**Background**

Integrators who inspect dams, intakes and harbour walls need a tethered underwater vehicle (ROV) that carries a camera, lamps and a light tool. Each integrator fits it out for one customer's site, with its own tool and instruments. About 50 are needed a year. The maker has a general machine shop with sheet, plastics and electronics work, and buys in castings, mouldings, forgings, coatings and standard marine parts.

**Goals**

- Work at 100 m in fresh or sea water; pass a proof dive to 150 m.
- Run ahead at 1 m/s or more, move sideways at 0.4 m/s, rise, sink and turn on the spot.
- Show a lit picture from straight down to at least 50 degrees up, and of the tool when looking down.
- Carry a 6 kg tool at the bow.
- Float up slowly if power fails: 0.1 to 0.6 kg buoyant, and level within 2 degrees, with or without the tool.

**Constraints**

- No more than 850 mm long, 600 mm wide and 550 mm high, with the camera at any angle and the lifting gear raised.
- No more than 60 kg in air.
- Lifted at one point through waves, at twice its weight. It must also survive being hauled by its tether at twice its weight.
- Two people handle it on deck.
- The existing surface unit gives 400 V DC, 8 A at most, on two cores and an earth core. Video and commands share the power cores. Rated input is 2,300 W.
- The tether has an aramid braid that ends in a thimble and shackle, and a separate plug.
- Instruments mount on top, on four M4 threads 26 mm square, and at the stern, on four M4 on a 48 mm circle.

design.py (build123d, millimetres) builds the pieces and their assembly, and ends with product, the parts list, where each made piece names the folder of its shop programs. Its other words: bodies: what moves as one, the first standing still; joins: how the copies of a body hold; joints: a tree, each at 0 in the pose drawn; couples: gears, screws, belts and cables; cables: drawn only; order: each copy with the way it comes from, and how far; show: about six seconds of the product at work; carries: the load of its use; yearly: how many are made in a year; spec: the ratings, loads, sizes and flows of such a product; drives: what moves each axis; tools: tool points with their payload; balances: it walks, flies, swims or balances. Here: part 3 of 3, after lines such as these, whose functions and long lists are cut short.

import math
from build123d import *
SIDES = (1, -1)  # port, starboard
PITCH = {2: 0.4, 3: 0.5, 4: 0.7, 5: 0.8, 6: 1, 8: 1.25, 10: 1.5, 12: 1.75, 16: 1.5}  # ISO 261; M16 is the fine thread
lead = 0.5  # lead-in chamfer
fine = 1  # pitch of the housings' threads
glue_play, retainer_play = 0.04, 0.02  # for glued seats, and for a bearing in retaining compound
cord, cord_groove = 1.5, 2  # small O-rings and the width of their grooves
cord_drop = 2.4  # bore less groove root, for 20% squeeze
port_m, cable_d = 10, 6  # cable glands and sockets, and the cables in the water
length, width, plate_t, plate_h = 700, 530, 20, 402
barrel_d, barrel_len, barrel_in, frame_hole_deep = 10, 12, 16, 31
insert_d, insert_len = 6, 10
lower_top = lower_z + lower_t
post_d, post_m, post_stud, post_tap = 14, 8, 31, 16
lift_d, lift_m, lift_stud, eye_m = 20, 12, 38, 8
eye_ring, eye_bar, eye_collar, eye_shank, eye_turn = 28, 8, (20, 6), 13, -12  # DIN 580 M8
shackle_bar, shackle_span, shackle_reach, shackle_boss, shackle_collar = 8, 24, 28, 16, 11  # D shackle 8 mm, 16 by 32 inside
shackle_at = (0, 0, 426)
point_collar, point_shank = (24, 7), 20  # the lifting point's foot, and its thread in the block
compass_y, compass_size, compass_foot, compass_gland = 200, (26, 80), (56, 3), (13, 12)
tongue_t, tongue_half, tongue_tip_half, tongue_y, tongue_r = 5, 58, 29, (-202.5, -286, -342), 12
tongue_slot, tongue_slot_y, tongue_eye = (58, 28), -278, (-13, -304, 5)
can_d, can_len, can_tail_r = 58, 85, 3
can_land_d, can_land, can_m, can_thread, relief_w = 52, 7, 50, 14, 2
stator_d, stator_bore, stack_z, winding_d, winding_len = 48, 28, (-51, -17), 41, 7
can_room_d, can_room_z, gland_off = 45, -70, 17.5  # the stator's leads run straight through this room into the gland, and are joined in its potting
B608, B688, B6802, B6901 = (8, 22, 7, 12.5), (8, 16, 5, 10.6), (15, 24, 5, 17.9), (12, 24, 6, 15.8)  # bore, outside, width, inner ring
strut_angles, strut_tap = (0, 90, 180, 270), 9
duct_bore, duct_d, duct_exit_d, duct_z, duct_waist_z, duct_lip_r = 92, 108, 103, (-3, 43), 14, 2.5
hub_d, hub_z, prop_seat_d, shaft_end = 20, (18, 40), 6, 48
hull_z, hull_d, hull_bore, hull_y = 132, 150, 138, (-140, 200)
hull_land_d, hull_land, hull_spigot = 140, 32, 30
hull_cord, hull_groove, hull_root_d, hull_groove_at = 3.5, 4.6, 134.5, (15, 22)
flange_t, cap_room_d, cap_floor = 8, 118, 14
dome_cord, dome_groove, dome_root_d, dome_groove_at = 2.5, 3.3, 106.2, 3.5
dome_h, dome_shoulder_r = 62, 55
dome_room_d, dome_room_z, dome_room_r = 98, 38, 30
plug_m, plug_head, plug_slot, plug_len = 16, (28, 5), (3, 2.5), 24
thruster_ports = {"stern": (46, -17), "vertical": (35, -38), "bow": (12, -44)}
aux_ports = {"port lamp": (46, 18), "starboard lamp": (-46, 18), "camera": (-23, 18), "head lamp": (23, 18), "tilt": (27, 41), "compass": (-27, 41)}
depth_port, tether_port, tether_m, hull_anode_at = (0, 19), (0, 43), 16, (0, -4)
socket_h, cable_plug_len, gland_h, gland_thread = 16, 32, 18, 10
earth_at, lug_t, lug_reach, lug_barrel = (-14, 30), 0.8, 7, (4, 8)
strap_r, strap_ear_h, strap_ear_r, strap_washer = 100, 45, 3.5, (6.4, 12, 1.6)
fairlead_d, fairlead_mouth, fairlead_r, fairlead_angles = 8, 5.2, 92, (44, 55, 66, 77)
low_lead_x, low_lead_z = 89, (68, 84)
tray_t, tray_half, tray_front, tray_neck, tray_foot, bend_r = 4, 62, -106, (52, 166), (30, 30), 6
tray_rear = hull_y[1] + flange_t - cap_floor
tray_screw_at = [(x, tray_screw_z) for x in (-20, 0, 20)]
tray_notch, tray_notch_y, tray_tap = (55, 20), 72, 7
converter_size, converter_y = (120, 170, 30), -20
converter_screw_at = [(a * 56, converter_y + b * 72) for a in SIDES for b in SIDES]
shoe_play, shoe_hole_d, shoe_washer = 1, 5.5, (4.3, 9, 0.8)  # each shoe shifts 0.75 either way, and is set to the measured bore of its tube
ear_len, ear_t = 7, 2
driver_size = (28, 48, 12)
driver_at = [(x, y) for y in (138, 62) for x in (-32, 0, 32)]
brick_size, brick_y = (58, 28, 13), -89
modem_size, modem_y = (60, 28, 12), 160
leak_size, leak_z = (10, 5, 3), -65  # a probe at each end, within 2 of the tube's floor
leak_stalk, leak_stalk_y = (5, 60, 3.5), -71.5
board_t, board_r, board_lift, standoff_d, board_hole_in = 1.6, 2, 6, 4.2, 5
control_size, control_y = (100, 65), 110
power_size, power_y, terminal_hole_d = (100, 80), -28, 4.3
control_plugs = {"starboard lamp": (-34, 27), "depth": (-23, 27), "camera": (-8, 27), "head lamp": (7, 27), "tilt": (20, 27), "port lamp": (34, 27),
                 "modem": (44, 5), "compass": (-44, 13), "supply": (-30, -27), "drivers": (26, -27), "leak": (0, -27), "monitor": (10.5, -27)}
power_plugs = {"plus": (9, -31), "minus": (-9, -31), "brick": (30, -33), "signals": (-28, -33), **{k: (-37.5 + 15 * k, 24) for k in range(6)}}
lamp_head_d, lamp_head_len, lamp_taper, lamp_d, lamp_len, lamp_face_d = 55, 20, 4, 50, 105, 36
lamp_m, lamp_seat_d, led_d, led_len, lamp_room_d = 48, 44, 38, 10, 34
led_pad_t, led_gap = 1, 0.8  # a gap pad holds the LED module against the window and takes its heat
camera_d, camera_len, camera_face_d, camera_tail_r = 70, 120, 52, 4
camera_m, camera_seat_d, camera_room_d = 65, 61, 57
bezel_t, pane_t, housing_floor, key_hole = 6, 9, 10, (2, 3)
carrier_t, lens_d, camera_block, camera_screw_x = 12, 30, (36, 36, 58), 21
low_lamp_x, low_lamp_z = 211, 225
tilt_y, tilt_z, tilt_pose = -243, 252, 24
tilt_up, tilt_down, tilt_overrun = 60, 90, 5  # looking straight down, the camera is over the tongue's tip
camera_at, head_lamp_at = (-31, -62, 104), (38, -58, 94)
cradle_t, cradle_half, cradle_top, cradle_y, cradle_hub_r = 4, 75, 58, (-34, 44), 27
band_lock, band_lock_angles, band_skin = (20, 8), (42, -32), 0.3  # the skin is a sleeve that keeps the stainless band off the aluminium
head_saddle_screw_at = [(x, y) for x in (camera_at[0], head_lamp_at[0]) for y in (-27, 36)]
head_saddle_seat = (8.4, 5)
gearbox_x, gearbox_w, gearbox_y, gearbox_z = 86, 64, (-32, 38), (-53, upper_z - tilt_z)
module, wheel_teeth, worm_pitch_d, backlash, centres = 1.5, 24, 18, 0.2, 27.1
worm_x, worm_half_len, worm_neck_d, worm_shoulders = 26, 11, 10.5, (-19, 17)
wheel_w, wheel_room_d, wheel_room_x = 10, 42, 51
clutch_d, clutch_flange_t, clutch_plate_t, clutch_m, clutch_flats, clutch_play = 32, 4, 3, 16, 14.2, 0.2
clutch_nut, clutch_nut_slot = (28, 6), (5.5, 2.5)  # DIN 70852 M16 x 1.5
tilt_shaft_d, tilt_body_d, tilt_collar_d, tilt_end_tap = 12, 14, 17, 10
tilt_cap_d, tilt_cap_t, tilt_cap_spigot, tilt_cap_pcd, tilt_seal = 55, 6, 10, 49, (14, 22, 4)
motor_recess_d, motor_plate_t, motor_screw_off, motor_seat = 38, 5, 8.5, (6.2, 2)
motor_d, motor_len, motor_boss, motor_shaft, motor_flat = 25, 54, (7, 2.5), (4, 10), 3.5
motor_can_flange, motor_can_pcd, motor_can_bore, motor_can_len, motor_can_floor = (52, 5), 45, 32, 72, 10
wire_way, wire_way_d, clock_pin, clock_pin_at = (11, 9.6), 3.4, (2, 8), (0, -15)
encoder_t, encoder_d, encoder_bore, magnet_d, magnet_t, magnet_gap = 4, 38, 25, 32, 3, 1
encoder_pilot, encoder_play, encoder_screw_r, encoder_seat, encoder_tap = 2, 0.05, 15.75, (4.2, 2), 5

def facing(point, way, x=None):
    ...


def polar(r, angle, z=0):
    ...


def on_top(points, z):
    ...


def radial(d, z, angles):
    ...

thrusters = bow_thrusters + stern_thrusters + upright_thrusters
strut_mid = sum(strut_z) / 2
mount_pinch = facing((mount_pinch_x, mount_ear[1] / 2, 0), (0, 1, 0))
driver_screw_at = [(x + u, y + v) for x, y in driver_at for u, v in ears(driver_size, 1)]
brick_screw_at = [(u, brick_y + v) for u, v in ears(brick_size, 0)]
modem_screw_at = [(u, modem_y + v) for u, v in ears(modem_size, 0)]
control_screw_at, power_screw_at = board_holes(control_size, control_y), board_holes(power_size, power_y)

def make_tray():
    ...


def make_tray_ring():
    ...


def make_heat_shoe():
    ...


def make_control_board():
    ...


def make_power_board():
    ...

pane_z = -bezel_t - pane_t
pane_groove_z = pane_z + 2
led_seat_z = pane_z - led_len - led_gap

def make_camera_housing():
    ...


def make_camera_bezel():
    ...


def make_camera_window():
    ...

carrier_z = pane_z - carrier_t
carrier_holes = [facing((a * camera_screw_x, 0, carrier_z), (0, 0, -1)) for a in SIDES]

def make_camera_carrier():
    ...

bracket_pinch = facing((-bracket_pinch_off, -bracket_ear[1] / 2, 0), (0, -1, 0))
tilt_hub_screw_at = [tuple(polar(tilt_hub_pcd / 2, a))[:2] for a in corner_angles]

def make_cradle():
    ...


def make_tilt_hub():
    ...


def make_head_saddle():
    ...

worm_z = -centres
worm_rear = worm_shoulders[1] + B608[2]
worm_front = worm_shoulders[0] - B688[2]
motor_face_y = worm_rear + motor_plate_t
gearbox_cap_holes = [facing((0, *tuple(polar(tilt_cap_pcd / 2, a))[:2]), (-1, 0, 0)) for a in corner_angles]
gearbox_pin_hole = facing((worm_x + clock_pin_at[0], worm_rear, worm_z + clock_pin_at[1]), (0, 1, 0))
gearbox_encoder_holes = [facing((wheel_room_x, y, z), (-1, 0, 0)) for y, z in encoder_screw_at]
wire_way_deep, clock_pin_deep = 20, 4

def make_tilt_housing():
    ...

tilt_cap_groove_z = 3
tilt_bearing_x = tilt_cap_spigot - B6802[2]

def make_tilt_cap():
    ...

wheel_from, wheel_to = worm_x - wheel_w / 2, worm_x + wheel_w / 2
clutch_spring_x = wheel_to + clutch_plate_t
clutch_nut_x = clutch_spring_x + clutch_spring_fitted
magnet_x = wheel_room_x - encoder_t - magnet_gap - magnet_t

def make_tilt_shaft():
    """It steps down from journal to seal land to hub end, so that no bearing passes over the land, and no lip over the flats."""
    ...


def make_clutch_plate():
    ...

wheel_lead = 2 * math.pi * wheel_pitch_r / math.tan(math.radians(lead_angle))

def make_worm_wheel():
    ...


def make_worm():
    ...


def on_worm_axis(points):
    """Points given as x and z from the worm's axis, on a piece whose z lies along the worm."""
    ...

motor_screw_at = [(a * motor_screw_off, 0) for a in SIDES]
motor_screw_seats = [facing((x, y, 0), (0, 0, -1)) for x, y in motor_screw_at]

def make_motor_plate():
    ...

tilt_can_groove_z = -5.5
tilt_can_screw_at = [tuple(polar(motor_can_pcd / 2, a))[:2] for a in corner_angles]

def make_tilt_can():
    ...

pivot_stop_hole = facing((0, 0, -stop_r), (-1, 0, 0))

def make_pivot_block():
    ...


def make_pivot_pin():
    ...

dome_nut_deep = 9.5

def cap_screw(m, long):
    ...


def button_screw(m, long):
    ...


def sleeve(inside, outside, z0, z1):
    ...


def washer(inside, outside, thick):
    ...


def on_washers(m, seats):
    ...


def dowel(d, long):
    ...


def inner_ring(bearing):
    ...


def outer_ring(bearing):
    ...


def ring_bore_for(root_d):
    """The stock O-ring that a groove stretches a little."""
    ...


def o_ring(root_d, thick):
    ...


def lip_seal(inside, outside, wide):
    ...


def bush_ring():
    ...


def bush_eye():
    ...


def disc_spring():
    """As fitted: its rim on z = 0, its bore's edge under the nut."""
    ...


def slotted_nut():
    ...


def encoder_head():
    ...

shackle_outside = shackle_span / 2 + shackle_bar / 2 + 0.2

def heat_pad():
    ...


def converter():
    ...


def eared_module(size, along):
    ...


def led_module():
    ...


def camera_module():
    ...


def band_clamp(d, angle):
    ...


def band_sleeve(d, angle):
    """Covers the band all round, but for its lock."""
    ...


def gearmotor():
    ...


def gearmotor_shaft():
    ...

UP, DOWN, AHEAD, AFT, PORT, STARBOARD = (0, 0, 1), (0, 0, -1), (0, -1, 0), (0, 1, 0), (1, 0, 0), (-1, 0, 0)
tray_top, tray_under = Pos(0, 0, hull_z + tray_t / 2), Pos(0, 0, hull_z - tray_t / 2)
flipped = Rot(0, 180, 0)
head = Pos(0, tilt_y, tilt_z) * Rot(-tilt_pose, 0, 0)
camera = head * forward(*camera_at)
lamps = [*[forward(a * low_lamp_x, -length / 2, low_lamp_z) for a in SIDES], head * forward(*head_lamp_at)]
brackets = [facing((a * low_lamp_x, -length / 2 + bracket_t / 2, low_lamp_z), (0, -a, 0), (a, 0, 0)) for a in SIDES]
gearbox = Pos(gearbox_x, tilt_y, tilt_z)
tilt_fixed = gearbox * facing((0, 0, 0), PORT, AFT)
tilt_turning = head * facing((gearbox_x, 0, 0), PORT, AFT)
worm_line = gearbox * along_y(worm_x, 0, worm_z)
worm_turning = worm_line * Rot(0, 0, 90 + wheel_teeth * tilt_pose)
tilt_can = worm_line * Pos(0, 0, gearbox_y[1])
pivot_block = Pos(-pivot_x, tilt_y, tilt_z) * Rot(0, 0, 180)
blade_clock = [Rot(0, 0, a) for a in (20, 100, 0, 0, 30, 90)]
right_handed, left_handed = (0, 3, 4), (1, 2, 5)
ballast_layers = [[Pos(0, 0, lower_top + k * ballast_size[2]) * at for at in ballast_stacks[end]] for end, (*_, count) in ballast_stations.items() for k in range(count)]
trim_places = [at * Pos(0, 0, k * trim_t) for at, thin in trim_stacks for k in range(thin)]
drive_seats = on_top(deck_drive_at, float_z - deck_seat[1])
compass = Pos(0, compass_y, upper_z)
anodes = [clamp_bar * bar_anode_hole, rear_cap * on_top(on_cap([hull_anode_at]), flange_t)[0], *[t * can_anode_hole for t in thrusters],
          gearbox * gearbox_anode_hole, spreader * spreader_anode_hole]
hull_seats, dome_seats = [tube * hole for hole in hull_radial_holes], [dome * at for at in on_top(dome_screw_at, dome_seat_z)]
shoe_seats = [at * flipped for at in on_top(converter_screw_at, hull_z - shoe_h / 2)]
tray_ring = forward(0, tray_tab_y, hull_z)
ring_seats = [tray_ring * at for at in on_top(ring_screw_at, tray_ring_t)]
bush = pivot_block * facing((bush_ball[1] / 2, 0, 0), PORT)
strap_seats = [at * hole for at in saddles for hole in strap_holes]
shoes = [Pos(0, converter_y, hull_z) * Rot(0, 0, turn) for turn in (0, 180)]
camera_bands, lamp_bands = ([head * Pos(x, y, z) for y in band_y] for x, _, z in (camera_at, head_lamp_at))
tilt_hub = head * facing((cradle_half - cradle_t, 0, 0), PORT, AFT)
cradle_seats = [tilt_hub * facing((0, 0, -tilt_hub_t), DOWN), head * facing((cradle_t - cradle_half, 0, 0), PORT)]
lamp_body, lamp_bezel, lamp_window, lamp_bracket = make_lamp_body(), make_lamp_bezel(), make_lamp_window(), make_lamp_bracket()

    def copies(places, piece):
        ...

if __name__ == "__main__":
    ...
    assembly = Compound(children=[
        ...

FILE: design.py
        *copies(strap_seats, washer(*strap_washer)),  # Strap washer
        *copies([at * Pos(0, 0, strap_washer[2]) for at in strap_seats], cap_screw(6, 60)),  # Strap screw

        Pos(0, 0, hull_z) * make_tray(),  # Tray-1
        *copies([facing((x, tray_rear - tray_t, hull_z + z), AHEAD) for x, z in tray_screw_at], cap_screw(4, 10)),  # Tray screw
        tray_ring * make_tray_ring(),  # Tray ring-1
        *copies(ring_seats, washer(*shoe_washer)),  # Ring washer
        *copies([at * Pos(0, 0, shoe_washer[2]) for at in ring_seats], cap_screw(4, 16)),  # Ring screw
        tray_top * Pos(0, converter_y, 0) * converter(),  # Converter-1
        *copies(shoes, make_heat_shoe()),  # Heat shoe
        *copies(shoes, heat_pad()),  # Heat pad
        *copies(shoe_seats, washer(*shoe_washer)),  # Shoe washer
        *copies([at * Pos(0, 0, shoe_washer[2]) for at in shoe_seats], cap_screw(4, 20)),  # Converter screw
        *copies([tray_under * at * flipped for at in on_top(driver_at, 0)], eared_module(driver_size, 1)),  # Motor driver
        tray_under * Pos(0, brick_y, 0) * flipped * eared_module(brick_size, 0),  # Auxiliary converter-1
        tray_top * Pos(0, modem_y, 0) * eared_module(modem_size, 0),  # Modem-1
        *copies([*[tray_under * at * flipped for at in on_top(driver_screw_at + brick_screw_at, -ear_t)], *[tray_top * at for at in on_top(modem_screw_at, ear_t)]],
                button_screw(3, 5)),  # Module screw
        *copies([*[tray_under * at for at in on_top(control_screw_at, 0)], *[tray_top * at * flipped for at in on_top(power_screw_at, 0)]],
                sleeve(3, standoff_d, 0, tray_t + board_lift)),  # Standoff
        tray_top * Pos(0, control_y, board_lift) * make_control_board(),  # Control board-1
        tray_under * Pos(0, power_y, -board_lift) * flipped * make_power_board(),  # Power board-1
        *copies([*[tray_top * at for at in on_top(control_screw_at, board_lift + board_t)],
                 *[tray_under * at * flipped for at in on_top(power_screw_at, -board_lift - board_t)]], button_screw(3, 6)),  # Board screw

        *copies(lamps, lamp_body),  # Lamp body
        *copies([at * Pos(0, 0, led_seat_z) for at in lamps], washer(lamp_room_d, led_d, led_pad_t)),  # LED pad
        *copies(lamps, led_module()),  # LED module
        *copies(lamps, lamp_window),  # Lamp window
        *copies([at * Pos(0, 0, pane_groove_z + cord_groove / 2) for at in lamps], o_ring(lamp_seat_d - cord_drop, cord)),  # Lamp O-ring
        *copies(lamps, lamp_bezel),  # Lamp bezel
        *copies(brackets, lamp_bracket),  # Lamp bracket

        *copies([at * bracket_pinch for at in brackets], cap_screw(4, 16)),  # Bracket screw
        camera * make_camera_housing(),  # Camera housing-1
        camera * make_camera_carrier(),  # Camera carrier-1
        camera * camera_module(),  # Camera module-1
        *copies([camera * hole * Pos(0, 0, ear_t) for hole in carrier_holes], button_screw(3, 6)),  # Camera screw
        camera * make_camera_window(),  # Camera window-1
        camera * Pos(0, 0, pane_groove_z + cord_groove / 2) * o_ring(camera_seat_d - cord_drop, cord),  # Camera O-ring-1
        camera * make_camera_bezel(),  # Camera bezel-1
        head * make_cradle(),  # Cradle-1
        tilt_hub * make_tilt_hub(),  # Tilt hub-1
        *copies([tilt_hub * at for at in on_top(tilt_hub_screw_at, cradle_t)], button_screw(4, 10)),  # Hub screw
        head * make_head_saddle(),  # Head saddle-1
        *copies([head * at for at in on_top(head_saddle_screw_at, cradle_top + head_saddle_seat[1])], button_screw(4, 10)),  # Head saddle screw
        *copies(camera_bands, band_clamp(camera_d, band_lock_angles[0])),  # Camera band
        *copies(camera_bands, band_sleeve(camera_d, band_lock_angles[0])),  # Camera band sleeve
        *copies(lamp_bands, band_clamp(lamp_d, band_lock_angles[1])),  # Lamp band
        *copies(lamp_bands, band_sleeve(lamp_d, band_lock_angles[1])),  # Lamp band sleeve

        gearbox * make_tilt_housing(),  # Tilt housing-1
        *copies(on_washers(5, drive_seats), button_screw(5, 25)),  # Drive screw
        tilt_turning * make_tilt_shaft(),  # Tilt shaft-1
        tilt_turning * make_worm_wheel(),  # Worm wheel-1
        tilt_turning * Pos(0, 0, wheel_to) * make_clutch_plate(),  # Clutch plate-1
        tilt_turning * Pos(0, 0, clutch_spring_x) * disc_spring(),  # Clutch spring-1
        tilt_turning * Pos(0, 0, clutch_nut_x) * slotted_nut(),  # Clutch nut-1
        tilt_fixed * Pos(0, 0, tilt_bearing_x) * inner_ring(B6802),  # Bearing 6802 inner-1
        tilt_fixed * Pos(0, 0, tilt_bearing_x) * outer_ring(B6802),  # Bearing 6802 outer-1
        tilt_fixed * Pos(0, 0, wheel_room_x) * encoder_head(),  # Encoder head-1
        *copies([gearbox * hole * Pos(0, 0, encoder_t - encoder_seat[1]) for hole in gearbox_encoder_holes], cap_screw(2, 6)),  # Encoder screw
        tilt_fixed * sleeve(tilt_body_d + glue_play, magnet_d, magnet_x, magnet_x + magnet_t),  # Encoder ring-1
        tilt_fixed * make_tilt_cap(),  # Tilt cap-1
        tilt_fixed * Pos(0, 0, tilt_cap_groove_z + cord_groove / 2) * o_ring(wheel_room_d - cord_drop, cord),  # Tilt cap O-ring-1
        *copies([tilt_fixed * Pos(0, 0, k * tilt_seal[2] - tilt_cap_t) * flipped for k in (2, 1)], lip_seal(*tilt_seal)),  # Tilt seal
        *copies([*[gearbox * hole * Pos(0, 0, tilt_cap_t) for hole in gearbox_cap_holes], *[tilt_can * at for at in on_top(tilt_can_screw_at, motor_can_flange[1])]],
                cap_screw(3, 10)),  # Tilt screw
        worm_turning * make_worm(),  # Worm-1
        worm_line * Pos(0, 0, worm_front) * inner_ring(B688),  # Bearing 688 inner-1
        worm_line * Pos(0, 0, worm_front) * outer_ring(B688),  # Bearing 688 outer-1
        worm_line * Pos(0, 0, worm_rear) * make_motor_plate(),  # Motor plate-1
        worm_line * on_top(on_worm_axis([wire_way]), worm_rear)[0] * sleeve(2.6, wire_way_d, 0, motor_plate_t),  # Wire bush-1
        gearbox * gearbox_pin_hole * Pos(0, 0, -clock_pin_deep) * dowel(*clock_pin),  # Plate dowel-1
        worm_line * Pos(0, 0, motor_face_y) * gearmotor(),  # Tilt gearmotor-1
        worm_turning * Pos(0, 0, motor_face_y) * gearmotor_shaft(),  # Tilt gearmotor shaft-1
        *copies([worm_line * Pos(0, 0, worm_rear + motor_seat[1] + lead) * seat for seat in motor_screw_seats], button_screw(3, 6)),  # Motor screw
        tilt_can * make_tilt_can(),  # Tilt can-1
        tilt_can * Pos(0, 0, tilt_can_groove_z + cord_groove / 2) * o_ring(motor_recess_d - cord_drop, cord),  # Tilt can O-ring-1
        pivot_block * make_pivot_block(),  # Pivot block-1
        bush * bush_ring(),  # Pivot bush ring-1
        bush * bush_eye(),  # Pivot bush ball-1
        pivot_block * pivot_stop_hole * cap_screw(5, 16),  # Stop screw-1
        head * facing((-cradle_half, 0, 0), STARBOARD, AFT) * make_pivot_pin(),  # Pivot pin-1
        *copies(on_washers(5, cradle_seats), button_screw(5, 10)),  # Cradle screw
    ])


# The product

ALUMINIUM, STAINLESS, ACETAL, BLACK = "aluminium 6061-T6", "stainless steel 316", "acetal (POM)", "#1c1e20 anodised"
BLACK_PLASTIC, STEEL = "#17181a plastic", "stainless steel"
THRUSTERS = ["bow port", "bow starboard", "stern port", "stern starboard", "vertical port", "vertical starboard"]


def named(piece, *numbers):
    return [f"{piece}-{n}" for n in numbers]


def run(piece, first, last):
    return named(piece, *range(first, last + 1))


def way_of(place, local=UP):
    return [round(v, 6) for v in (place * Pos(local)).position - place.position]


def point_of(place, local=(0, 0, 0)):
    return [round(v, 3) for v in (place * Pos(local)).position]


def thread(male, m, start, end, pitch=None):
    return {"male": male, "d": m, "pitch": pitch or PITCH[m], "from": list(start), "to": list(end)}


def axial_thread(male, m, z0, z1, pitch=None):
    return [thread(male, m, (0, 0, z0), (0, 0, z1), pitch)]


def made(name, material, finish, **more):
    return {name: {"folder": name.lower().replace(" ", "_"), "material": material, "finish": finish, **more}}


def standard(name, size):
    return {name: {"bought": size, "material": STAINLESS, "finish": STEEL}}


def unit(name, what, material, finish, grams, **more):
    return {name: {"bought": what, "material": material, "finish": finish, "grams": grams, **more}}


def seal_ring(name, root_d, thick):
    return {name: {"bought": f"ORING {ring_bore_for(root_d)}x{thick:g}", "material": "rubber NBR", "finish": "black rubber"}}


def connector(kind, rating):
    return {**unit(f"{kind} socket", f"keyed subsea bulkhead socket M10, {rating}, with face O-ring", STAINLESS, STEEL, 24,
                   threads=axial_thread(True, port_m, 0, -cap_floor) + axial_thread(True, 12, socket_h - 9, socket_h, fine)),
            **unit(f"{kind} plug", f"keyed subsea cable plug, {rating}, with locking sleeve", ACETAL, BLACK_PLASTIC, 16, threads=axial_thread(False, 12, -8, 0, fine))}


def bearing(number):
    return {f"Bearing {number} {ring}": {"bought": f"BEARING {number}"} for ring in ("inner", "outer")}


MOTOR = "frameless brushless motor 48 V 350 W, 0.8 N m at 3600 rpm, 48 x 34 stack"
GEARMOTOR = "DC gear motor 25 mm, 24 V 6 W, 100:1, 0.35 N m at 100 rpm"
ENCODER = "absolute magnetic ring encoder, 14 bit, 24 V, PWM output"
BUSH = "spherical plain bearing 12 x 22 x 10, all polymer, for use under water"
BAND = "worm-drive band clamp {}, 12 wide, in an insulating sleeve"
SHACKLE = "D shackle 8 mm, stainless 316, 200 kg"
pieces = {
    **made("Float", "foam", "white paint"),  # rigid closed-cell PVC foam for 100 m, sealed with epoxy under the paint
    **made("Float sleeve", "phenolic laminate", "#55585c plastic"),
    **made("Side plate", "HDPE", "#efece6 plastic"),
    **made("Upper deck", "HDPE", BLACK_PLASTIC),
    **made("Lower deck", "HDPE", BLACK_PLASTIC),
    **made("Spreader", ALUMINIUM, BLACK),
    **made("Float post", STAINLESS, STEEL, threads=axial_thread(True, post_m, -post_stud, -4)),
    **made("Lifting post", STAINLESS, STEEL, threads=axial_thread(True, lift_m, -lift_stud, -4)),
    **made("Anchor block", ALUMINIUM, BLACK),
    **made("Cable comb", ACETAL, BLACK_PLASTIC),
    **made("Tongue", "phenolic laminate", "#55585c plastic"),
    **made("Clamp bar", ALUMINIUM, BLACK),
    **made("Ballast plate", "mild steel S235", "zinc steel"),
    **made("Trim plate", "mild steel S235", "zinc steel"),
    **made("Motor can", ALUMINIUM, BLACK, threads=axial_thread(False, can_m, -can_land - lead, stack_z[1] + relief_w, fine)),
    **made("Strut head", ALUMINIUM, BLACK, threads=axial_thread(True, can_m, -can_thread, -can_land - relief_w, fine)),
    **made("Thruster shaft", STAINLESS, "chrome", threads=axial_thread(True, prop_seat_d, hub_z[1] - 2, shaft_end)),
    **made("Right propeller", STAINLESS, STEEL),
    **made("Left propeller", STAINLESS, STEEL),
    **made("Duct", ACETAL, BLACK_PLASTIC),
    **made("Guarded duct", ACETAL, BLACK_PLASTIC),
    **made("Thruster mount", ALUMINIUM, BLACK),
    **made("Hull tube", ALUMINIUM, BLACK),
    **made("Rear cap", ALUMINIUM, BLACK),
    **made("Dome ring", ALUMINIUM, BLACK),
    **made("Dome", ALUMINIUM, BLACK, threads=axial_thread(False, plug_m, dome_room_z, dome_h - 6)),
    **made("Vent plug", STAINLESS, STEEL, threads=axial_thread(True, plug_m, -plug_len, -8)),
    **made("Hull saddle", ACETAL, BLACK_PLASTIC),
    **made("Hull strap", ACETAL, BLACK_PLASTIC),
    **made("Tray", "aluminium 5052-H32", "aluminium"),
    **made("Tray ring", ACETAL, BLACK_PLASTIC),
    **made("Heat shoe", ALUMINIUM, "aluminium"),
    **made("Control board", "FR4", "green plastic"),
    **made("Power board", "FR4", "green plastic"),
    **made("Lamp body", ALUMINIUM, BLACK, threads=axial_thread(False, lamp_m, -bezel_t - lead, 0, fine)),
    **made("Lamp bezel", ALUMINIUM, BLACK, threads=axial_thread(True, lamp_m, -bezel_t, 0, fine)),
    **made("Lamp window", "acrylic", "#f07828 clear"),
    **made("Lamp bracket", ALUMINIUM, BLACK),
    **made("Camera housing", ALUMINIUM, BLACK, threads=axial_thread(False, camera_m, -bezel_t - lead, 0, fine)),
    **made("Camera bezel", ALUMINIUM, BLACK, threads=axial_thread(True, camera_m, -bezel_t, 0, fine)),
    **made("Camera window", "acrylic", "#14181c clear"),
    **made("Camera carrier", ALUMINIUM, BLACK),
    **made("Cradle", "aluminium 5052-H32", BLACK),
    **made("Tilt hub", STAINLESS, STEEL),
    **made("Head saddle", "PA12", BLACK_PLASTIC),
    **made("Tilt housing", ALUMINIUM, BLACK),
    **made("Tilt cap", ALUMINIUM, BLACK),
    **made("Tilt can", ALUMINIUM, BLACK),
    **made("Motor plate", ALUMINIUM, "aluminium"),
    **made("Tilt shaft", STAINLESS, STEEL, threads=axial_thread(True, clutch_m, clutch_spring_x, magnet_x)),
    **made("Clutch plate", STAINLESS, STEEL),
    **made("Worm wheel", "phosphor bronze", "bronze"),
    **made("Worm", "alloy steel 42CrMo4", "steel"),
    **made("Pivot block", ACETAL, BLACK_PLASTIC),
    **made("Pivot pin", STAINLESS, STEEL),

    **standard("Frame screw", "ISO7380 M6x40"), **standard("Mount screw", "ISO7380 M6x30"), **standard("Saddle screw", "ISO7380 M6x35"),
    **standard("Float screw", "ISO7380 M8x16"), **standard("Post nut", "ISO7040 M8"), **standard("Lifting nut", "ISO7040 M12"),
    **standard("Tongue screw", "ISO7380 M5x35"), **standard("Bar screw", "ISO4762 M5x60"), **standard("Tongue nut", "ISO7040 M5"),
    **standard("Ballast bolt", "ISO4017 M8x110"), **standard("Ballast nut", "ISO7040 M8"), **standard("Anode screw", "ISO4762 M5x18"),
    **standard("Drive pin", "ISO2338 2x12"), **standard("Duct screw", "ISO4762 M3x16"), **standard("Strap washer", "ISO7089 M6"),
    **standard("Pinch screw", "ISO4762 M5x16"), **standard("Hull screw", "ISO7380 M4x10"), **standard("Dome screw", "ISO4762 M5x30"),
    **standard("Strap screw", "ISO4762 M6x60"), **standard("Tray screw", "ISO4762 M4x10"), **standard("Converter screw", "ISO4762 M4x20"),
    **standard("Module screw", "ISO7380 M3x5"), **standard("Board screw", "ISO7380 M3x6"), **standard("Standoff", "STANDOFF M3x10"),
    **standard("Bracket screw", "ISO4762 M4x16"), **standard("Camera screw", "ISO7380 M3x6"), **standard("Head saddle screw", "ISO7380 M4x10"),
    **standard("Drive screw", "ISO7380 M5x25"), **standard("Tilt screw", "ISO4762 M3x10"),
    **standard("Plate dowel", "ISO2338 2x8"), **standard("Motor screw", "ISO7380 M3x6"), **standard("Stop screw", "ISO4762 M5x16"),
    **standard("Cradle screw", "ISO7380 M5x10"), **standard("Hub screw", "ISO7380 M4x10"), **standard("Earth screw", "ISO4762 M4x6"),
    **standard("Stern mount screw", "ISO7380 M6x25"), **standard("Hanger screw", "ISO7380 M5x35"), **standard("Anchor screw", "ISO7380 M6x30"),
    **standard("Shoe washer", "ISO7089 M4"), **standard("Encoder screw", "ISO4762 M2x6"), **standard("Compass screw", "ISO7380 M4x10"),
    **standard("Ring screw", "ISO4762 M4x16"), **standard("Ring washer", "ISO7089 M4"),
    **bearing(608), **bearing(688), **bearing(6802), **bearing(6901),
    **seal_ring("Can O-ring", can_land_d - cord_drop, cord), **seal_ring("Hull O-ring", hull_root_d, hull_cord),
    **seal_ring("Dome O-ring", dome_root_d, dome_cord), **seal_ring("Plug O-ring", plug_m + 2 - cord_drop, cord),
    **seal_ring("Lamp O-ring", lamp_seat_d - cord_drop, cord), **seal_ring("Camera O-ring", camera_seat_d - cord_drop, cord),
    **seal_ring("Tilt cap O-ring", wheel_room_d - cord_drop, cord), **seal_ring("Tilt can O-ring", motor_recess_d - cord_drop, cord),

    **unit("Pocket insert", "bonded insert M4 x 10", STAINLESS, "blackened steel", 1.2, threads=axial_thread(False, 4, 0, -insert_len)),
    **unit("Barrel nut", "barrel nut M6, 10 x 12", STAINLESS, STEEL, 5, threads=[thread(False, 6, (-barrel_d / 2, 0, 0), (barrel_d / 2, 0, 0))]),
    **unit("Frame washer", "wide washer ISO 7093, 6.4 x 18 x 1.6", STAINLESS, STEEL, 2.8),
    **unit("Propeller nut", "dome lock nut DIN 986 M6, nylon insert", STAINLESS, STEEL, 4.6, threads=axial_thread(False, prop_seat_d, 0, dome_nut_deep)),
    **unit("Leak probe", "sponge-tipped leak probe, self-adhesive, 3.3 V", "PC", "green plastic", 0.5),
    **unit("Probe stalk", "nylon spacer 5 x 60 with M3 stud", "PA6", "white plastic", 1.4, threads=axial_thread(True, 3, 0, leak_stalk[2])),
    **unit("Post washer", "wide washer ISO 7093, 8.4 x 24 x 2", STAINLESS, STEEL, 6.3),
    **unit("Lifting washer", "wide washer ISO 7093, 13 x 37 x 3", STAINLESS, STEEL, 22),
    **unit("Post spacer", "spacer sleeve 8.4 x 14 x 13", STAINLESS, STEEL, 10),
    **unit("Lifting spacer", "spacer sleeve 13 x 20 x 12", STAINLESS, STEEL, 17),
    **unit("Hull washer", "serrated safety washer 4.3 x 7 x 0.5", STAINLESS, STEEL, 0.1),
    **unit("Dome washer", "serrated safety washer 5.3 x 9 x 0.6", STAINLESS, STEEL, 0.2),
    **unit("Pivot bush ring", BUSH, ACETAL, BLACK_PLASTIC, 1.4),
    **unit("Pivot bush ball", BUSH, ACETAL, "#d8cf9c plastic", 1.6),
    **unit("Wire bush", "silicone bush 2.6 x 3.4 x 5", "silicone", "grey rubber", 0.1),
    **unit("Float washer", "wide washer 8.4 x 19 x 2", STAINLESS, STEEL, 3.6),
    **unit("Small washer", "wide washer ISO 7093, 5.3 x 15 x 1.2", STAINLESS, STEEL, 1.5),
    **unit("Ballast washer", "wide washer ISO 7093, 8.4 x 24 x 2", STAINLESS, STEEL, 6.3),
    **unit("Earth lug", "right-angle ring terminal M4 for 1.5 mm2, toothed", "copper", "steel", 0.8),
    **unit("Heat pad", "very soft thermal gap pad 170 x 24 x 3, 3 W/m K, one face adhesive, one with a sliding film", "silicone", "grey rubber", 36),
    **unit("LED pad", "thermal gap pad, ring 34 x 38 x 1, 3 W/m K", "silicone", "grey rubber", 0.7),
    **unit("Eye bolt", "eye bolt DIN 580 M8, 140 kg", STAINLESS, STEEL, 55, threads=axial_thread(True, eye_m, 0, -eye_shank)),
    **unit("Tether point", "swivelling lifting point M8 x 20, stainless, 200 kg from any side", STAINLESS, STEEL, 60, threads=axial_thread(True, eye_m, 0, -point_shank)),
    **unit("Shackle bow", SHACKLE, STAINLESS, STEEL, 51, threads=[thread(False, shackle_bar, (shackle_outside - shackle_bar, 0, 0), (shackle_outside, 0, 0))]),
    **unit("Shackle pin", "screw pin M8 of the shackle", STAINLESS, STEEL, 17, threads=axial_thread(True, shackle_bar, shackle_bar + 2 - 2 * shackle_outside, -2 * shackle_outside)),
    **unit("Anode", "zinc anode 24 x 12", "zinc", "zinc", 36),
    **unit("Stator", MOTOR, "electrical steel M270-35A", "copper", 290),
    **unit("Rotor", MOTOR, "steel DC01", "steel", 115),
    **unit("Shaft seal", "spring-loaded PTFE rotary shaft seal 10 x 18 x 4, 25 bar at 2 m/s", "PTFE", "#30343a plastic", 2),
    **unit("Tilt seal", "rotary shaft seal 14 x 22 x 4, 20 bar", "rubber NBR", "black rubber", 2),
    **unit("Gland", "potted cable penetrator M10 with face O-ring, 30 bar", ALUMINIUM, BLACK, 9, threads=axial_thread(True, port_m, 0, -gland_thread)),
    **connector("Signal", "8 contacts, 3 A"), **connector("Power", "3 contacts, 12 A"),
    **unit("Tether socket", "keyed subsea bulkhead socket M16, 2 contacts and earth, 600 V 12 A, with face O-ring", STAINLESS, STEEL, 85, threads=axial_thread(True, tether_m, 0, -cap_floor)),
    **unit("Depth sensor", "depth and temperature sensor M10, 30 bar, 3.3 V", STAINLESS, STEEL, 18, threads=axial_thread(True, port_m, 0, -cap_floor)),
    **unit("Compass", "potted three-axis compass with its sensor in the tip, 30 bar, 24 V 0.3 W, RS-485", ACETAL, BLACK_PLASTIC, 65),
    **unit("Hull liner", "rubber band 150 x 20 x 2", "rubber EPDM", "black rubber", 23),
    **unit("Converter", "isolated DC-DC converter 400 V to 48 V, 3000 W, fused, with a 0-5 V load signal on its output side", ALUMINIUM, "aluminium", 950,
           threads=[thread(False, 4, (x, y - converter_y, 0), (x, y - converter_y, 8)) for x, y in converter_screw_at]),
    **unit("Motor driver", "sensorless brushless motor driver 48 V 20 A, reversible, with current shunts and settable supply and phase limits", ALUMINIUM, "#1f4f9c paint", 38),
    **unit("Auxiliary converter", "isolated DC-DC converter 48 V to 24 V, 100 W", ALUMINIUM, BLACK, 60),
    **unit("Modem", "power-line Ethernet modem with serial port and 400 V DC coupler, 5 V 2 W", "ABS", "#30343a plastic", 30),
    **unit("LED module", "LED module with reflector and driver, 24 V 14 W, 1500 lm", ALUMINIUM, "#f07828 paint", 55),
    **unit("Camera module", "1080p camera module, 110 degree view, 4x zoom, Ethernet, 24 V 3 W", "ABS", BLACK_PLASTIC, 95),
    **unit("Camera band", BAND.format("60-80"), STAINLESS, STEEL, 24, flexible=True),
    **unit("Camera band sleeve", BAND.format("60-80"), "PVC", BLACK_PLASTIC, 2.5, flexible=True),
    **unit("Lamp band", BAND.format("40-60"), STAINLESS, STEEL, 20, flexible=True),
    **unit("Lamp band sleeve", BAND.format("40-60"), "PVC", BLACK_PLASTIC, 2, flexible=True),
    **unit("Clutch spring", "disc spring DIN 2093 A31.5, 31.5 x 16.3 x 1.75, free height 2.45, 2.7 kN at 2.1", "spring steel", "blackened steel", 7.8),
    **unit("Clutch nut", "slotted round nut DIN 70852 M16 x 1.5", "steel C45", "steel", 17, threads=axial_thread(False, clutch_m, 0, clutch_nut[1])),
    **unit("Encoder head", ENCODER, "PC", "green plastic", 4),
    **unit("Encoder ring", ENCODER, "steel DC01", "steel", 14),
    **unit("Tilt gearmotor", GEARMOTOR, "steel DC01", "zinc steel", 92, threads=[thread(False, 3, (x, y, 0), (x, y, 5)) for x, y in motor_screw_at]),
    **unit("Tilt gearmotor shaft", GEARMOTOR, "steel C45", "steel", 2),
}


def propeller_of(k):
    """Thrusters count from 1, in the order of THRUSTERS."""
    hand, word = (right_handed, "Right") if k - 1 in right_handed else (left_handed, "Left")
    return f"{word} propeller-{hand.index(k - 1) + 1}"


def duct_of(k):
    return f"Duct-{k}" if k <= 4 else f"Guarded duct-{k - 4}"


def lamp_parts(k):
    return [f"{piece}-{k}" for piece in ("Lamp body", "LED pad", "LED module", "Lamp window", "Lamp O-ring", "Lamp bezel")] + [f"Gland-{6 + k}"]


bands = [copy for piece in ("Camera band", "Camera band sleeve", "Lamp band", "Lamp band sleeve") for copy in run(piece, 1, 2)]
bodies = {
    "frame": [],
    **{f"{name} propeller": [f"Thruster shaft-{k}", f"Rotor-{k}", f"Drive pin-{k}", propeller_of(k), f"Propeller nut-{k}", f"Bearing 608 inner-{k}", f"Bearing 6901 inner-{k}"]
       for k, name in enumerate(THRUSTERS, 1)},
    "head": ["Cradle-1", "Tilt hub-1", *run("Hub screw", 1, 4), "Head saddle-1", *run("Head saddle screw", 1, 4), *bands, *lamp_parts(3),
             "Camera housing-1", "Camera carrier-1", "Camera module-1", *run("Camera screw", 1, 2), "Camera window-1", "Camera O-ring-1", "Camera bezel-1", "Gland-10",
             "Tilt shaft-1", "Worm wheel-1", "Clutch plate-1", "Clutch spring-1", "Clutch nut-1", "Encoder ring-1", "Bearing 6802 inner-1", "Bearing 6901 inner-7",
             "Pivot pin-1", *run("Small washer", 11, 12), *run("Cradle screw", 1, 2)],
    "worm": ["Worm-1", "Tilt gearmotor shaft-1", "Bearing 608 inner-7", "Bearing 688 inner-1"],
    "shackle": ["Shackle bow-1", "Shackle pin-1"],
}

# Every screw in metal that has no lock nut, the eye bolt, the tether's lifting point, the clutch's nut and the strut heads are set with medium threadlocker, which is listed for the shackle's pin only
# No threadlocker goes on or into a lamp or the camera, for it crazes acrylic: their bezels, glands and screws are locked with neutral-cure silicone, also not listed
joins = [
    *[join for k in range(1, 7) for join in (
        [f"Stator-{k}", f"Motor can-{k}", "glue"], [f"Rotor-{k}", f"Thruster shaft-{k}", "glue"], [f"Drive pin-{k}", f"Thruster shaft-{k}", "press"],
        [f"Bearing 608 inner-{k}", f"Thruster shaft-{k}", "press"], [f"Bearing 6901 inner-{k}", f"Thruster shaft-{k}", "press"],
        [f"Bearing 6901 outer-{k}", f"Strut head-{k}", "glue"], *[[seal, f"Strut head-{k}", "press"] for seal in run("Shaft seal", 2 * k - 1, 2 * k)],
        [f"Thruster mount-{k}", f"Motor can-{k}", "clamp"])],
    *[[insert, "Float-1", "glue"] for insert in run("Pocket insert", 1, 4) + run("Float sleeve", 1, 4)],
    *[[standoff, "Tray-1", "press"] for standoff in run("Standoff", 1, 8)],
    *[join for k in (1, 2) for join in (
        [f"Hull liner-{k}", "Hull tube-1", "press"], [f"Hull strap-{k}", f"Hull liner-{k}", "clamp"], [f"Lamp bracket-{k}", f"Lamp body-{k}", "clamp"],
        [f"Camera band sleeve-{k}", "Camera housing-1", "clamp"], [f"Camera band sleeve-{k}", "Head saddle-1", "clamp"],
        [f"Lamp band sleeve-{k}", "Lamp body-3", "clamp"], [f"Lamp band sleeve-{k}", "Head saddle-1", "clamp"],
        [f"Tilt seal-{k}", "Tilt cap-1", "press"], [f"Heat pad-{k}", f"Heat shoe-{k}", "glue"])],
    ["Encoder ring-1", "Tilt shaft-1", "glue"],
    ["Bearing 6802 inner-1", "Tilt shaft-1", "press"], ["Bearing 6901 inner-7", "Tilt shaft-1", "press"], ["Pivot bush ring-1", "Pivot block-1", "press"],
    ["Bearing 608 inner-7", "Worm-1", "press"], ["Bearing 688 inner-1", "Worm-1", "press"], ["Leak probe-2", "Probe stalk-1", "glue"],
    ["Shackle pin-1", "Shackle bow-1", "glue"], ["Leak probe-1", "Rear cap-1", "glue"], ["Wire bush-1", "Motor plate-1", "press"], ["Plate dowel-1", "Tilt housing-1", "press"],
]

joints = [
    *[{"name": name, "type": "hinge", "on": "frame", "moves": f"{name} propeller", "at": point_of(t), "axis": way_of(t)} for name, t in zip(THRUSTERS, thrusters)],
    {"name": "tilt", "type": "hinge", "on": "frame", "moves": "head", "at": [0, tilt_y, tilt_z], "axis": PORT, "range": [tilt_pose - tilt_up, tilt_pose + tilt_down]},
    {"name": "worm", "type": "hinge", "on": "frame", "moves": "worm", "at": point_of(worm_line), "axis": AFT},
    {"name": "shackle", "type": "hinge", "on": "frame", "moves": "shackle", "at": list(shackle_at), "axis": PORT, "slack": True},
]


def route(d, points, place=Location(), body="frame"):
    """A cable's way through these corners, each rounded to a little over three diameters."""
    points = [(place * Pos(p)).position for p in points]
    ways = [(b - a).normalized() for a, b in zip(points, points[1:])]
    marks = [(points[0], ways[0])]
    for corner, before, after in zip(points[1:], ways, ways[1:]):
        if (back := 3.2 * d * math.tan(math.radians(before.get_angle(after)) / 2)) > 0.01:
            marks += [(corner - before * back, before), (corner + after * back, after)]
    marks.append((points[-1], ways[-1]))
    return [[body, [round(v, 2) for v in p], [round(v, 4) for v in way]] for p, way in marks]


def cable(d, points, finish="black rubber"):
    return {"d": d, "finish": finish, "through": route(d, points)}


plug_y = hull_y[1] + flange_t + socket_h + cable_plug_len


def to_plug(x, z, port, turn_y):
    """From a run beside the hull, round the stern and into the plug of a port."""
    return [(x, turn_y, z), (port[0], turn_y, hull_z + port[1]), (port[0], plug_y, hull_z + port[1])]


def fairlead(a, k):
    at = polar(fairlead_r, fairlead_angles[k])
    return a * at.X, hull_z + at.Y


def over_hull(a, k, port, from_y, turn_y=280):
    """Through fairlead k of the straps and the comb."""
    x, z = fairlead(a, k)
    return [(x, from_y, z), *to_plug(x, z, port, turn_y)]


def thruster_cable(k):
    kind, a = THRUSTERS[k].split()[0], SIDES[k % 2]
    port = (a * thruster_ports[kind][0], thruster_ports[kind][1])
    start, clear = (point_of(thrusters[k], (-gland_off, 0, z)) for z in (stack_z[0] - winding_len, -can_len - gland_h - 8.5))
    x, (low, high), z = a * low_lead_x, low_lead_z, start[2]
    way = {"bow": [clear, (clear[0], -155, z), (x, -155, z), (x, -110, low), *to_plug(x, low, port, 294)],
           "stern": [clear, (clear[0], 140, z), *over_hull(a, 0, port, 98, 277)],
           "vertical": [(start[0], 0, 140), (x, 30, 125), (x, 90, high), *to_plug(x, high, port, 280)]}[kind]
    return cable(cable_d, [start, *way])


def low_lamp_cable(a, port):
    x, y = a * low_lamp_x, -length / 2 - pane_z + 45
    return cable(cable_d, [(x, y, low_lamp_z), (x, -170, low_lamp_z), (a * 150, -95, 195), *over_hull(a, 1, aux_ports[port], -95)])


def head_cable(at, start, tail, a, port):
    """From the module through its gland, under the cradle to the tilt axis, inward along it, and aft over the hull on its own side."""
    (x, y, z), outer, middle, bend = at, 52, 5, 20
    bend_y = y + tail + gland_h + bend
    on_head = [(x, y + start, z), (x, bend_y, z), (a * outer, bend_y, 44), (a * outer, 0, 0), (a * (outer - bend), 0, 0)]
    on_frame = [(a * (middle + bend), tilt_y, tilt_z), (a * middle, tilt_y, tilt_z), (a * middle, tilt_y + 70, 214), *over_hull(a, 3, aux_ports[port], -90, 292)]
    return {"d": cable_d, "finish": "black rubber", "through": route(cable_d, on_head, head, "head") + route(cable_d, on_frame)}


def encoder_pair(off, finish):
    """Supply or signal pair of the tilt encoder: through the housing and past the motor to the gland."""
    x, z, motor_end = -wire_way[0], wire_way[1] + off, motor_face_y + motor_len
    points = [(worm_x + encoder_t - wheel_room_x, z, 3), (x, z, 3), (x, z, motor_end + 5), (0, off, motor_end + 13), (0, off, gearbox_y[1] + motor_can_len - 6)]
    return {"d": 1.2, "finish": finish, "through": route(1.2, points, worm_line)}


def in_hull(d, points, finish):
    return cable(d, [(x, y, hull_z + z) for x, y, z in points], finish)


probe_y = hull_y[1] - hull_spigot - leak_size[2]
socket_y, board_z = tray_rear - 2, tray_t / 2 + board_lift + board_t
driver_z, converter_z = -tray_t / 2 - driver_size[2], tray_t / 2 + converter_size[2]
driver_of = (5, 3, 2, 0, 1, 4)  # the driver of each thruster
outlet_of = (5, 3, 0, 4, 2, 1)  # the power board's outlet of each driver


def control_plug(name):
    return control_plugs[name][0], control_y + control_plugs[name][1]


def power_plug(name):
    return -power_plugs[name][0], power_y + power_plugs[name][1]


def phase_lead(k):
    (x, z), (dx, dy) = thruster_ports[THRUSTERS[k].split()[0]], driver_at[driver_of[k]]
    x *= SIDES[k % 2]
    return in_hull(3.5, [(x, socket_y, z), (x, socket_y - 9, z), (dx, dy + 8, -38), (dx, dy + 8, driver_z)], "blue plastic")


def driver_lead(k):
    (dx, dy), (x, y) = driver_at[k], power_plug(outlet_of[k])
    low = -46 if dy > 100 else -38
    return in_hull(4, [(dx, dy - 14, driver_z), (dx, dy - 14, low), (x, y, low), (x, y, -board_z)], "red plastic")


def signal_lead(name, port):
    (x, z), (px, py) = port, control_plug(name)
    return in_hull(3, [(x, socket_y, z), (x, socket_y - 14, z), (px, py, 34), (px, py, board_z)], "grey plastic")


def side_lead(x, under, above, finish):
    """From beneath the tray, up through a notch in its edge, to the control board."""
    return in_hull(3, [under, (*under[:2], -30), (x * 0.85, 10, -28), (x, tray_notch_y, -18), (x, tray_notch_y, 22), (*above, 30), (*above, board_z)], finish)

# Rails and leads; wires that run together are drawn as one lead
# 400 V DC, 7 A: from the surface unit, whose breaker, insulation monitor and latching stop button open the tether; tether socket to converter and modem, in double-insulated leads.
# Earth: the tether's green and yellow core ends on a screw of its own in the rear cap, on a face kept bare of anodising. The hull's screws carry it on to tube, ring and dome,
#   from bare threads through serrated washers on bare pads; all outside the hull is isolated from the 400 V.
# 48 V, 56 A: converter to the power board's two M4 terminals on 6 mm2 silicone leads; six outlets, each with a 15 A 58 V fuse, feed the motor drivers on 1.5 mm2 with their signal pair.
# Each driver holds its supply to 9 A (7.3 A rated) and its phases to 12 A by its own shunts: 6 x 9 + 2 A is under the converter's 62 A, whose 0-5 V load signal the controller reads.
# Each driver feeds its motor's three phases through its socket, plug and a 3 x 1 mm2 cable; it commutates by back-EMF and stops 1 s after its signal is lost.
# 24 V, 4 A: auxiliary converter to control board. Each lead into the water has its own fuse: the lamps (0.6 A each, switched on the high side), the camera, the compass,
#   which answers by RS-485 in its own cable, the tilt encoder, whose PWM signal comes back in the tilt motor's cable, and the tilt motor's bridge.
# The bridge holds the tilt motor (0.25 A rated, 1 A stalled) to 0.5 A, which is 7 N m at the head; the controller shuts it off when the encoder has stood still for a second.
# All signal sockets have fused 24 V on contact 1 and its return on 2, so that a swapped plug does no harm.
# On the control board each lead has a plug of its own series or pin count; only the three lamps share one, with the same pin-out.
# 5 V, 1 A and 3.3 V, 0.3 A: made on the control board, behind a diode and a reservoir that outlast a blowing fuse, for the modem, controller, attitude sensor,
#   RS-485 transceiver, depth sensor and leak probes; neither rail leaves the hull.
cables = [
    *[thruster_cable(k) for k in range(6)],
    low_lamp_cable(1, "port lamp"), low_lamp_cable(-1, "starboard lamp"),
    head_cable(camera_at, camera_block[2] - carrier_z, camera_len, -1, "camera"),
    head_cable(head_lamp_at, 45 - pane_z, lamp_len, 1, "head lamp"),
    cable(cable_d, [point_of(worm_line, (0, 0, motor_face_y + motor_len)), (gearbox_x + worm_x, -95, tilt_z + worm_z), *over_hull(1, 2, aux_ports["tilt"], -92, 276)]),
    cable(cable_d, [point_of(compass, (0, 0, -compass_gland[1] - below)) for below in (0, 8)] + over_hull(-1, 2, aux_ports["compass"], compass_y + 8, 276)),
    encoder_pair(0.6, "red plastic"), encoder_pair(-0.6, "grey plastic"),
    in_hull(2, [(0, leak_stalk_y + leak_size[2] / 2, leak_z), (0, probe_y, leak_z)], "yellow plastic"),
    in_hull(2, [(-3, probe_y, leak_z), (-3, 150, leak_z), (-30, 112, -56), (-52, 96, -38), (-62, tray_notch_y + 6, -14), (-56, tray_notch_y + 7, 32),
                (*control_plug("leak"), 42), (*control_plug("leak"), board_z)], "yellow plastic"),
    *[phase_lead(k) for k in range(6)],
    *[driver_lead(k) for k in range(6)],
    *[signal_lead(name, port) for name, port in {**aux_ports, "depth": depth_port}.items()],
    in_hull(4, [(0, socket_y, tether_port[1]), (0, 170, tether_port[1]), (0, 50, 52), (0, 50, converter_z)], "orange plastic"),
    in_hull(2.4, [*[(earth_at[0], y, earth_at[1] - lug_reach) for y in (tray_rear - lug_barrel[1], 174)], (-4, 174, tether_port[1]), (-4, socket_y, tether_port[1])], "#8cb820 plastic"),
    in_hull(3, [(4, socket_y, tether_port[1]), (4, modem_y, tether_port[1]), (4, modem_y, tray_t / 2 + modem_size[2])], "orange plastic"),
    *[in_hull(5, [(x, converter_y - converter_size[1] / 2, 17), (x, -123, 17), (x, -123, -38), (x, y, -38), (x, y, -board_z)], finish)
      for (x, y), finish in ((power_plug("plus"), "red plastic"), (power_plug("minus"), "black plastic"))],
    in_hull(2, [(10, 50, converter_z), (10, 50, 42), (*control_plug("monitor"), 42), (*control_plug("monitor"), board_z)], "grey plastic"),
    in_hull(3, [(*power_plug("brick"), -board_z), (*power_plug("brick"), -30), (-20, brick_y, -30), (-20, brick_y, -tray_t / 2 - brick_size[2])], "red plastic"),
    side_lead(-60, (-10, brick_y, -tray_t / 2 - brick_size[2]), control_plug("supply"), "red plastic"),
    side_lead(60, (*power_plug("signals"), -board_z), control_plug("drivers"), "grey plastic"),
    in_hull(3, [(*control_plug("modem"), board_z), (*control_plug("modem"), 24), (27, 126, 24), (27, modem_y, 24), (27, modem_y, tray_t / 2 + modem_size[2])], "grey plastic"),
]


def put(names, way=None, travel=60, **more):
    return {"put": [names] if isinstance(names, str) else names, **({"from": list(way), "travel": travel} if way else {}), **more}


def group(name, *steps):
    return {"group": name, "steps": list(steps)}


def rings(number, k):
    return [f"Bearing {number} inner-{k}", f"Bearing {number} outer-{k}"]


def stretched(names):
    return put(names, in_place="opened")


def one_by_one(piece, first, places, travel=25):
    return [put(f"{piece}-{first + k}", way_of(at), travel) for k, at in enumerate(places)]


def anode_steps(k):
    return [put(f"{piece}-{k}", way_of(anodes[k - 1]), 25) for piece in ("Anode", "Anode screw")]


def thruster_steps(k):
    t = thrusters[k - 1]
    out, back = way_of(t), way_of(t, DOWN)
    return [
        group(f"rotor {k}", put(f"Thruster shaft-{k}"), put(f"Rotor-{k}", back), put(rings(608, k), back, 20), put(rings(6901, k), out, 55)),
        group(f"strut head {k}", put(f"Strut head-{k}"), stretched(f"Can O-ring-{k}"), put(f"@rotor {k}", back, 70),
              *[put(seal, out, 45) for seal in run("Shaft seal", 2 * k - 1, 2 * k)]),
        group(f"thruster {k}", put(f"Motor can-{k}"), put(f"Stator-{k}", out, 70), put(f"Gland-{k}", back, 20), put(f"@strut head {k}", out, 90),
              put(f"Drive pin-{k}", way_of(t * blade_clock[k - 1], PORT), 20), put(propeller_of(k), out, 35), put(f"Propeller nut-{k}", out, 15), put(duct_of(k), out),
              *one_by_one("Duct screw", 4 * k - 3, [t * at for at in radial(duct_d, strut_mid, strut_angles)]),
              put(f"Thruster mount-{k}", back, 70), put(f"Pinch screw-{k}", way_of(t * mount_pinch), 30), *anode_steps(2 + k)),
    ]


def lamp_steps(k):
    out, back = way_of(lamps[k - 1]), way_of(lamps[k - 1], DOWN)
    return [group(f"lamp window {k}", put(f"Lamp window-{k}"), stretched(f"Lamp O-ring-{k}")),
            group(f"lamp {k}", put(f"Lamp body-{k}"), put(f"Gland-{6 + k}", back, 20), put(f"LED pad-{k}", out, 35), put(f"LED module-{k}", out, 70),
                  put(f"@lamp window {k}", out, 25), put(f"Lamp bezel-{k}", out, 15))]


sight, behind, head_up = way_of(camera), way_of(camera, DOWN), way_of(head)
order = [
    *[step for k in range(1, 7) for step in thruster_steps(k)],
    *[step for k in range(1, 4) for step in lamp_steps(k)],
    group("camera insert", put("Camera carrier-1"), put("Camera module-1", behind, 20), put(run("Camera screw", 1, 2), behind, 70)),
    group("camera window", put("Camera window-1"), stretched("Camera O-ring-1")),
    group("camera", put("Camera housing-1"), put("Gland-10", behind, 20), put("@camera insert", sight, 95), put("@camera window", sight, 25), put("Camera bezel-1", sight, 15)),

    group("wheel shaft", put("Tilt shaft-1"), *[put(f"{piece}-1", PORT, 45) for piece in ("Worm wheel", "Clutch plate", "Clutch spring", "Clutch nut", "Encoder ring")],
          put(rings(6802, 1), STARBOARD, 40), put(rings(6901, 7), PORT, 15)),
    group("worm", put("Worm-1"), put(rings(688, 1), AHEAD, 15), put(rings(608, 7), AFT, 15)),
    group("tilt cap", put("Tilt cap-1"), stretched("Tilt cap O-ring-1"), put("Tilt seal-1", STARBOARD, 15), put("Tilt seal-2", STARBOARD, 15)),
    group("tilt motor", put("Motor plate-1"), put("Wire bush-1", AFT, 10), put(["Tilt gearmotor-1", "Tilt gearmotor shaft-1"], AFT, 20), put(run("Motor screw", 1, 2), AHEAD, 20)),
    group("tilt can", put("Tilt can-1"), stretched("Tilt can O-ring-1"), put("Gland-11", AFT, 20)),
    group("tilt drive", put("Tilt housing-1"), put("Encoder head-1", STARBOARD, 70), put(run("Encoder screw", 1, 2), STARBOARD, 70), put("Plate dowel-1", AFT, 25), put("@worm", AFT, 70),
          put("@wheel shaft", STARBOARD, 70, lead=wheel_lead, at=point_of(tilt_fixed)), put("@tilt cap", STARBOARD, 40), put(run("Tilt screw", 1, 4), STARBOARD, 20),
          put("@tilt motor", AFT, 30), put("@tilt can", AFT, 70), put(run("Tilt screw", 5, 8), AFT, 90), *anode_steps(9)),
    group("pivot", put("Pivot block-1"), put(["Pivot bush ring-1", "Pivot bush ball-1"], PORT, 15), put("Stop screw-1", PORT, 25)),
    group("head", put("Cradle-1"), put("Tilt hub-1", STARBOARD, 10), put(run("Hub screw", 1, 4), PORT, 20), put("Head saddle-1", head_up, 20), put(run("Head saddle screw", 1, 4), head_up, 40),
          put("@tilt drive", PORT, 25), put("Small washer-11", STARBOARD, 10), put("Cradle screw-1", STARBOARD, 20),
          put("Pivot pin-1", STARBOARD, 10), put("Small washer-12", PORT, 10), put("Cradle screw-2", PORT, 20), put("@pivot", STARBOARD, 35),
          put("@camera", head_up, 40), put("@lamp 3", head_up, 40), put(bands, in_place="threaded")),

    group("tray", put("Tray-1"), put(run("Standoff", 1, 4), DOWN, 20), put(run("Standoff", 5, 8), UP, 20),
          put("Modem-1", UP, 20), put(run("Module screw", 15, 16), UP, 15)),
    *[group(f"heat shoe {k}", put(f"Heat shoe-{k}"), put(f"Heat pad-{k}", way, 10)) for k, way in ((1, PORT), (2, STARBOARD))],
    group("electronics", put("Rear cap-1"), stretched(run("Hull O-ring", 3, 4)), put(["Tether socket-1"], AFT, 25), put([*run("Signal socket", 1, 6), *run("Power socket", 1, 6), "Depth sensor-1"], AFT, 25),
          put("Earth lug-1", AHEAD, 30), put("Earth screw-1", AHEAD, 35),
          *anode_steps(2), put("@tray", AHEAD, 40), put(run("Tray screw", 1, 3), AHEAD, 20),
          put("Converter-1", UP), put("@heat shoe 1", DOWN, 20), put("@heat shoe 2", DOWN, 20), put(run("Shoe washer", 1, 4), DOWN, 10), put(run("Converter screw", 1, 4), DOWN, 25),
          put([*run("Motor driver", 1, 6), "Auxiliary converter-1"], DOWN, 10),
          put(run("Module screw", 1, 14), DOWN, 70),
          put("Control board-1", UP, 20), put(run("Board screw", 1, 4), UP, 15), put("Power board-1", DOWN, 20), put(run("Board screw", 5, 8), DOWN, 15),
          put("Leak probe-1", AHEAD, 30), put("Probe stalk-1", DOWN, 20), put("Leak probe-2", DOWN, 10),
          put("Tray ring-1", AHEAD, 15), put(run("Ring washer", 1, 2), AHEAD, 10), put(run("Ring screw", 1, 2), AHEAD, 25)),
    group("dome ring", put("Dome ring-1"), stretched(run("Hull O-ring", 1, 2))),
    group("dome", put("Dome-1"), stretched("Dome O-ring-1")),
    group("vent plug", put("Vent plug-1"), stretched("Plug O-ring-1")),
    group("hull", put("Hull tube-1"), stretched(run("Hull liner", 1, 2)), put("@dome ring", AHEAD, 40), put("@electronics", AFT, 350),
          *one_by_one("Hull washer", 1, hull_seats, 10), *one_by_one("Hull screw", 1, hull_seats, 15),
          put("@dome", AHEAD, 20), put(run("Dome washer", 1, 6), AHEAD, 45), put(run("Dome screw", 1, 6), AHEAD, 70), put("@vent plug", AHEAD, 30)),

    group("clamp bar", put("Clamp bar-1"), *anode_steps(1)),
    group("chassis", put("Lower deck-1"), put(run("Barrel nut", 9, 16), UP, 25), put("Tongue-1", UP, 20), put("@clamp bar", UP, 20),
          put([*run("Tongue screw", 1, 2), *run("Bar screw", 1, 2)], UP, 70), put(run("Small washer", 1, 4), DOWN, 15), put(run("Tongue nut", 1, 4), DOWN, 15),
          put(run("Hull saddle", 1, 2), UP, 20), put(run("Frame washer", 29, 32), DOWN, 10), put(run("Saddle screw", 1, 4), DOWN, 40),
          put(run("Ballast washer", 1, 8), DOWN, 10), put(run("Ballast bolt", 1, 8), DOWN, 120),
          put("@hull", UP, 100), put(run("Hull strap", 1, 2), UP, 90), put(run("Strap washer", 1, 4), UP, 40), put(run("Strap screw", 1, 4), UP, 70),
          put([*run("Signal plug", 1, 6), *run("Power plug", 1, 6)], AFT, 15),
          *[put(f"@thruster {k}", UP, 130) for k in (1, 2)], put(run("Frame washer", 17, 20), DOWN, 10), put(run("Mount screw", 1, 4), DOWN, 40),
          *[put(run("Ballast plate", 2 * k + 1, 2 * k + 2), UP, 90) for k in range(len(ballast_layers))],
          *[put(plate, UP, 90) for plate in run("Trim plate", 1, len(trim_places))], put(run("Ballast washer", 9, 16), UP, 60), put(run("Ballast nut", 1, 8), UP, 60)),
    group("anchor", put("Anchor block-1"), put("Tether point-1", AFT, 30)),
    *[group(f"lower lamp {k}", put(f"Lamp bracket-{k}"), put(f"@lamp {k}", AFT, 20), put(f"Bracket screw-{k}", DOWN, 25)) for k in (1, 2)],
    group("top", put("Upper deck-1"), put([*run("Barrel nut", 1, 8), *run("Barrel nut", 17, 20)], UP, 25), put("Spreader-1", DOWN, 20),
          put([*run("Post spacer", 1, 4), "Lifting spacer-1"], UP, 25), put([*run("Post washer", 1, 4), "Lifting washer-1"], UP, 10),
          put([*run("Float post", 1, 4), "Lifting post-1"], UP, 50), put([*run("Post nut", 1, 4), "Lifting nut-1"], DOWN, 25), *anode_steps(10),
          put(["Cable comb-1"], DOWN, 20), put(run("Small washer", 13, 14), UP, 10), put(run("Hanger screw", 1, 2), UP, 45),
          put("@anchor", DOWN, 20), put(run("Frame washer", 33, 34), UP, 10), put(run("Anchor screw", 1, 2), UP, 40), put("Compass-1", UP, 35), put(run("Compass screw", 1, 2), UP, 25),
          *[put(f"@thruster {k}", DOWN, 130) for k in (3, 4)], put(run("Frame washer", 21, 24), UP, 10), put(run("Stern mount screw", 1, 4), UP, 35),
          put("@head", DOWN, 200), put(run("Small washer", 5, 10), UP, 10), put(run("Drive screw", 1, 6), UP, 35),
          put("@lower lamp 1", AHEAD, 130), put("@lower lamp 2", AHEAD, 130), put(run("Frame screw", 17, 20), AHEAD, 50)),
    put("@chassis"), put("Side plate-1", PORT, 20), put(run("Frame washer", 1, 8), PORT, 10), put(run("Frame screw", 5, 8), PORT, 50),
    put("@top", STARBOARD, 10), put(run("Frame screw", 1, 4), PORT, 50),
    put("Side plate-2", STARBOARD, 20), put(run("Frame washer", 9, 16), STARBOARD, 10), put(run("Frame screw", 9, 16), STARBOARD, 50),
    put("@thruster 5", UP, 220), put(run("Frame washer", 25, 26), PORT, 10), put(run("Mount screw", 5, 6), PORT, 40),
    put("@thruster 6", UP, 220), put(run("Frame washer", 27, 28), STARBOARD, 10), put(run("Mount screw", 7, 8), STARBOARD, 40),
    group("float", put("Float-1"), put(run("Pocket insert", 1, 4), UP, 55), put(run("Float sleeve", 1, 4), DOWN, 100)),
    put("@float", UP, 150), put(run("Float washer", 1, 4), UP, 40), put(run("Float screw", 1, 4), UP, 50), put("Eye bolt-1", UP, 30),
    group("shackle", put("Shackle bow-1")), put("@shackle", UP, 40), put("Shackle pin-1", STARBOARD, 40),
]


def flying(turns, tilt=None):
    """Turns of the six propellers so far, in the order of THRUSTERS."""
    return {**{name: 360 * n for name, n in zip(THRUSTERS, turns)}, **({} if tilt is None else {"tilt": tilt})}


product = {
    "name": "Tethered observation ROV",
    "yearly": 50,
    "pieces": pieces,
    "bodies": bodies,
    "joins": joins,
    "joints": joints,
    "couples": [{"follows": "worm", "drive": "tilt", "ratio": -wheel_teeth, "between": ["Worm-1", "Worm wheel-1"]}],
    "drives": [*[{"joint": name, "by": [f"Stator-{k}", f"Rotor-{k}"], "rated": 0.8, "peak": 1.3, "speed": 21600, "brake": False} for k, name in enumerate(THRUSTERS, 1)],
               {"joint": "tilt", "by": ["Tilt gearmotor-1", "Tilt gearmotor shaft-1"], "rated": 3.4, "peak": 7, "speed": 25, "brake": True}],
    "tools": [{"on": "Tongue-1", "at": [0, tongue_slot_y, lower_top + tongue_t], "payload_kg": 6}],
    "balances": True,
    "cables": cables,
    "order": order,
    "show": [
        {"light": True, "seconds": 0.4},
        {"move": flying((0, 0, 0, 0, -3, 3), tilt_pose), "seconds": 1.2},
        {"move": flying((3, -3, 3, -3, -4, 4), tilt_pose + tilt_down), "seconds": 1.8},
        {"move": flying((0, -6, 6, 0, -5, 5), tilt_pose - tilt_up), "seconds": 2.2},
        {"move": flying((2, -4, 8, 2, -2, 2), 0), "seconds": 1.2},
    ],
    "carries": [{"on": ["Tongue-1"], "newtons": 60}],
    "spec": {"size": [width, length, None], "grams": 49000, "volts": 400, "watts": 2300, "ip": 68,
             "loads": [{"on": "Eye bolt-1", "newtons": 1060, "way": UP},  # twice its weight, for a lift through the waves
                       {"on": "Tether point-1", "newtons": 530, "way": UP},  # its weight on the tether, before it has swung bow down
                       {"on": "Tether point-1", "newtons": 1060, "way": AFT}]},  # twice its weight, hanging by the tether
}
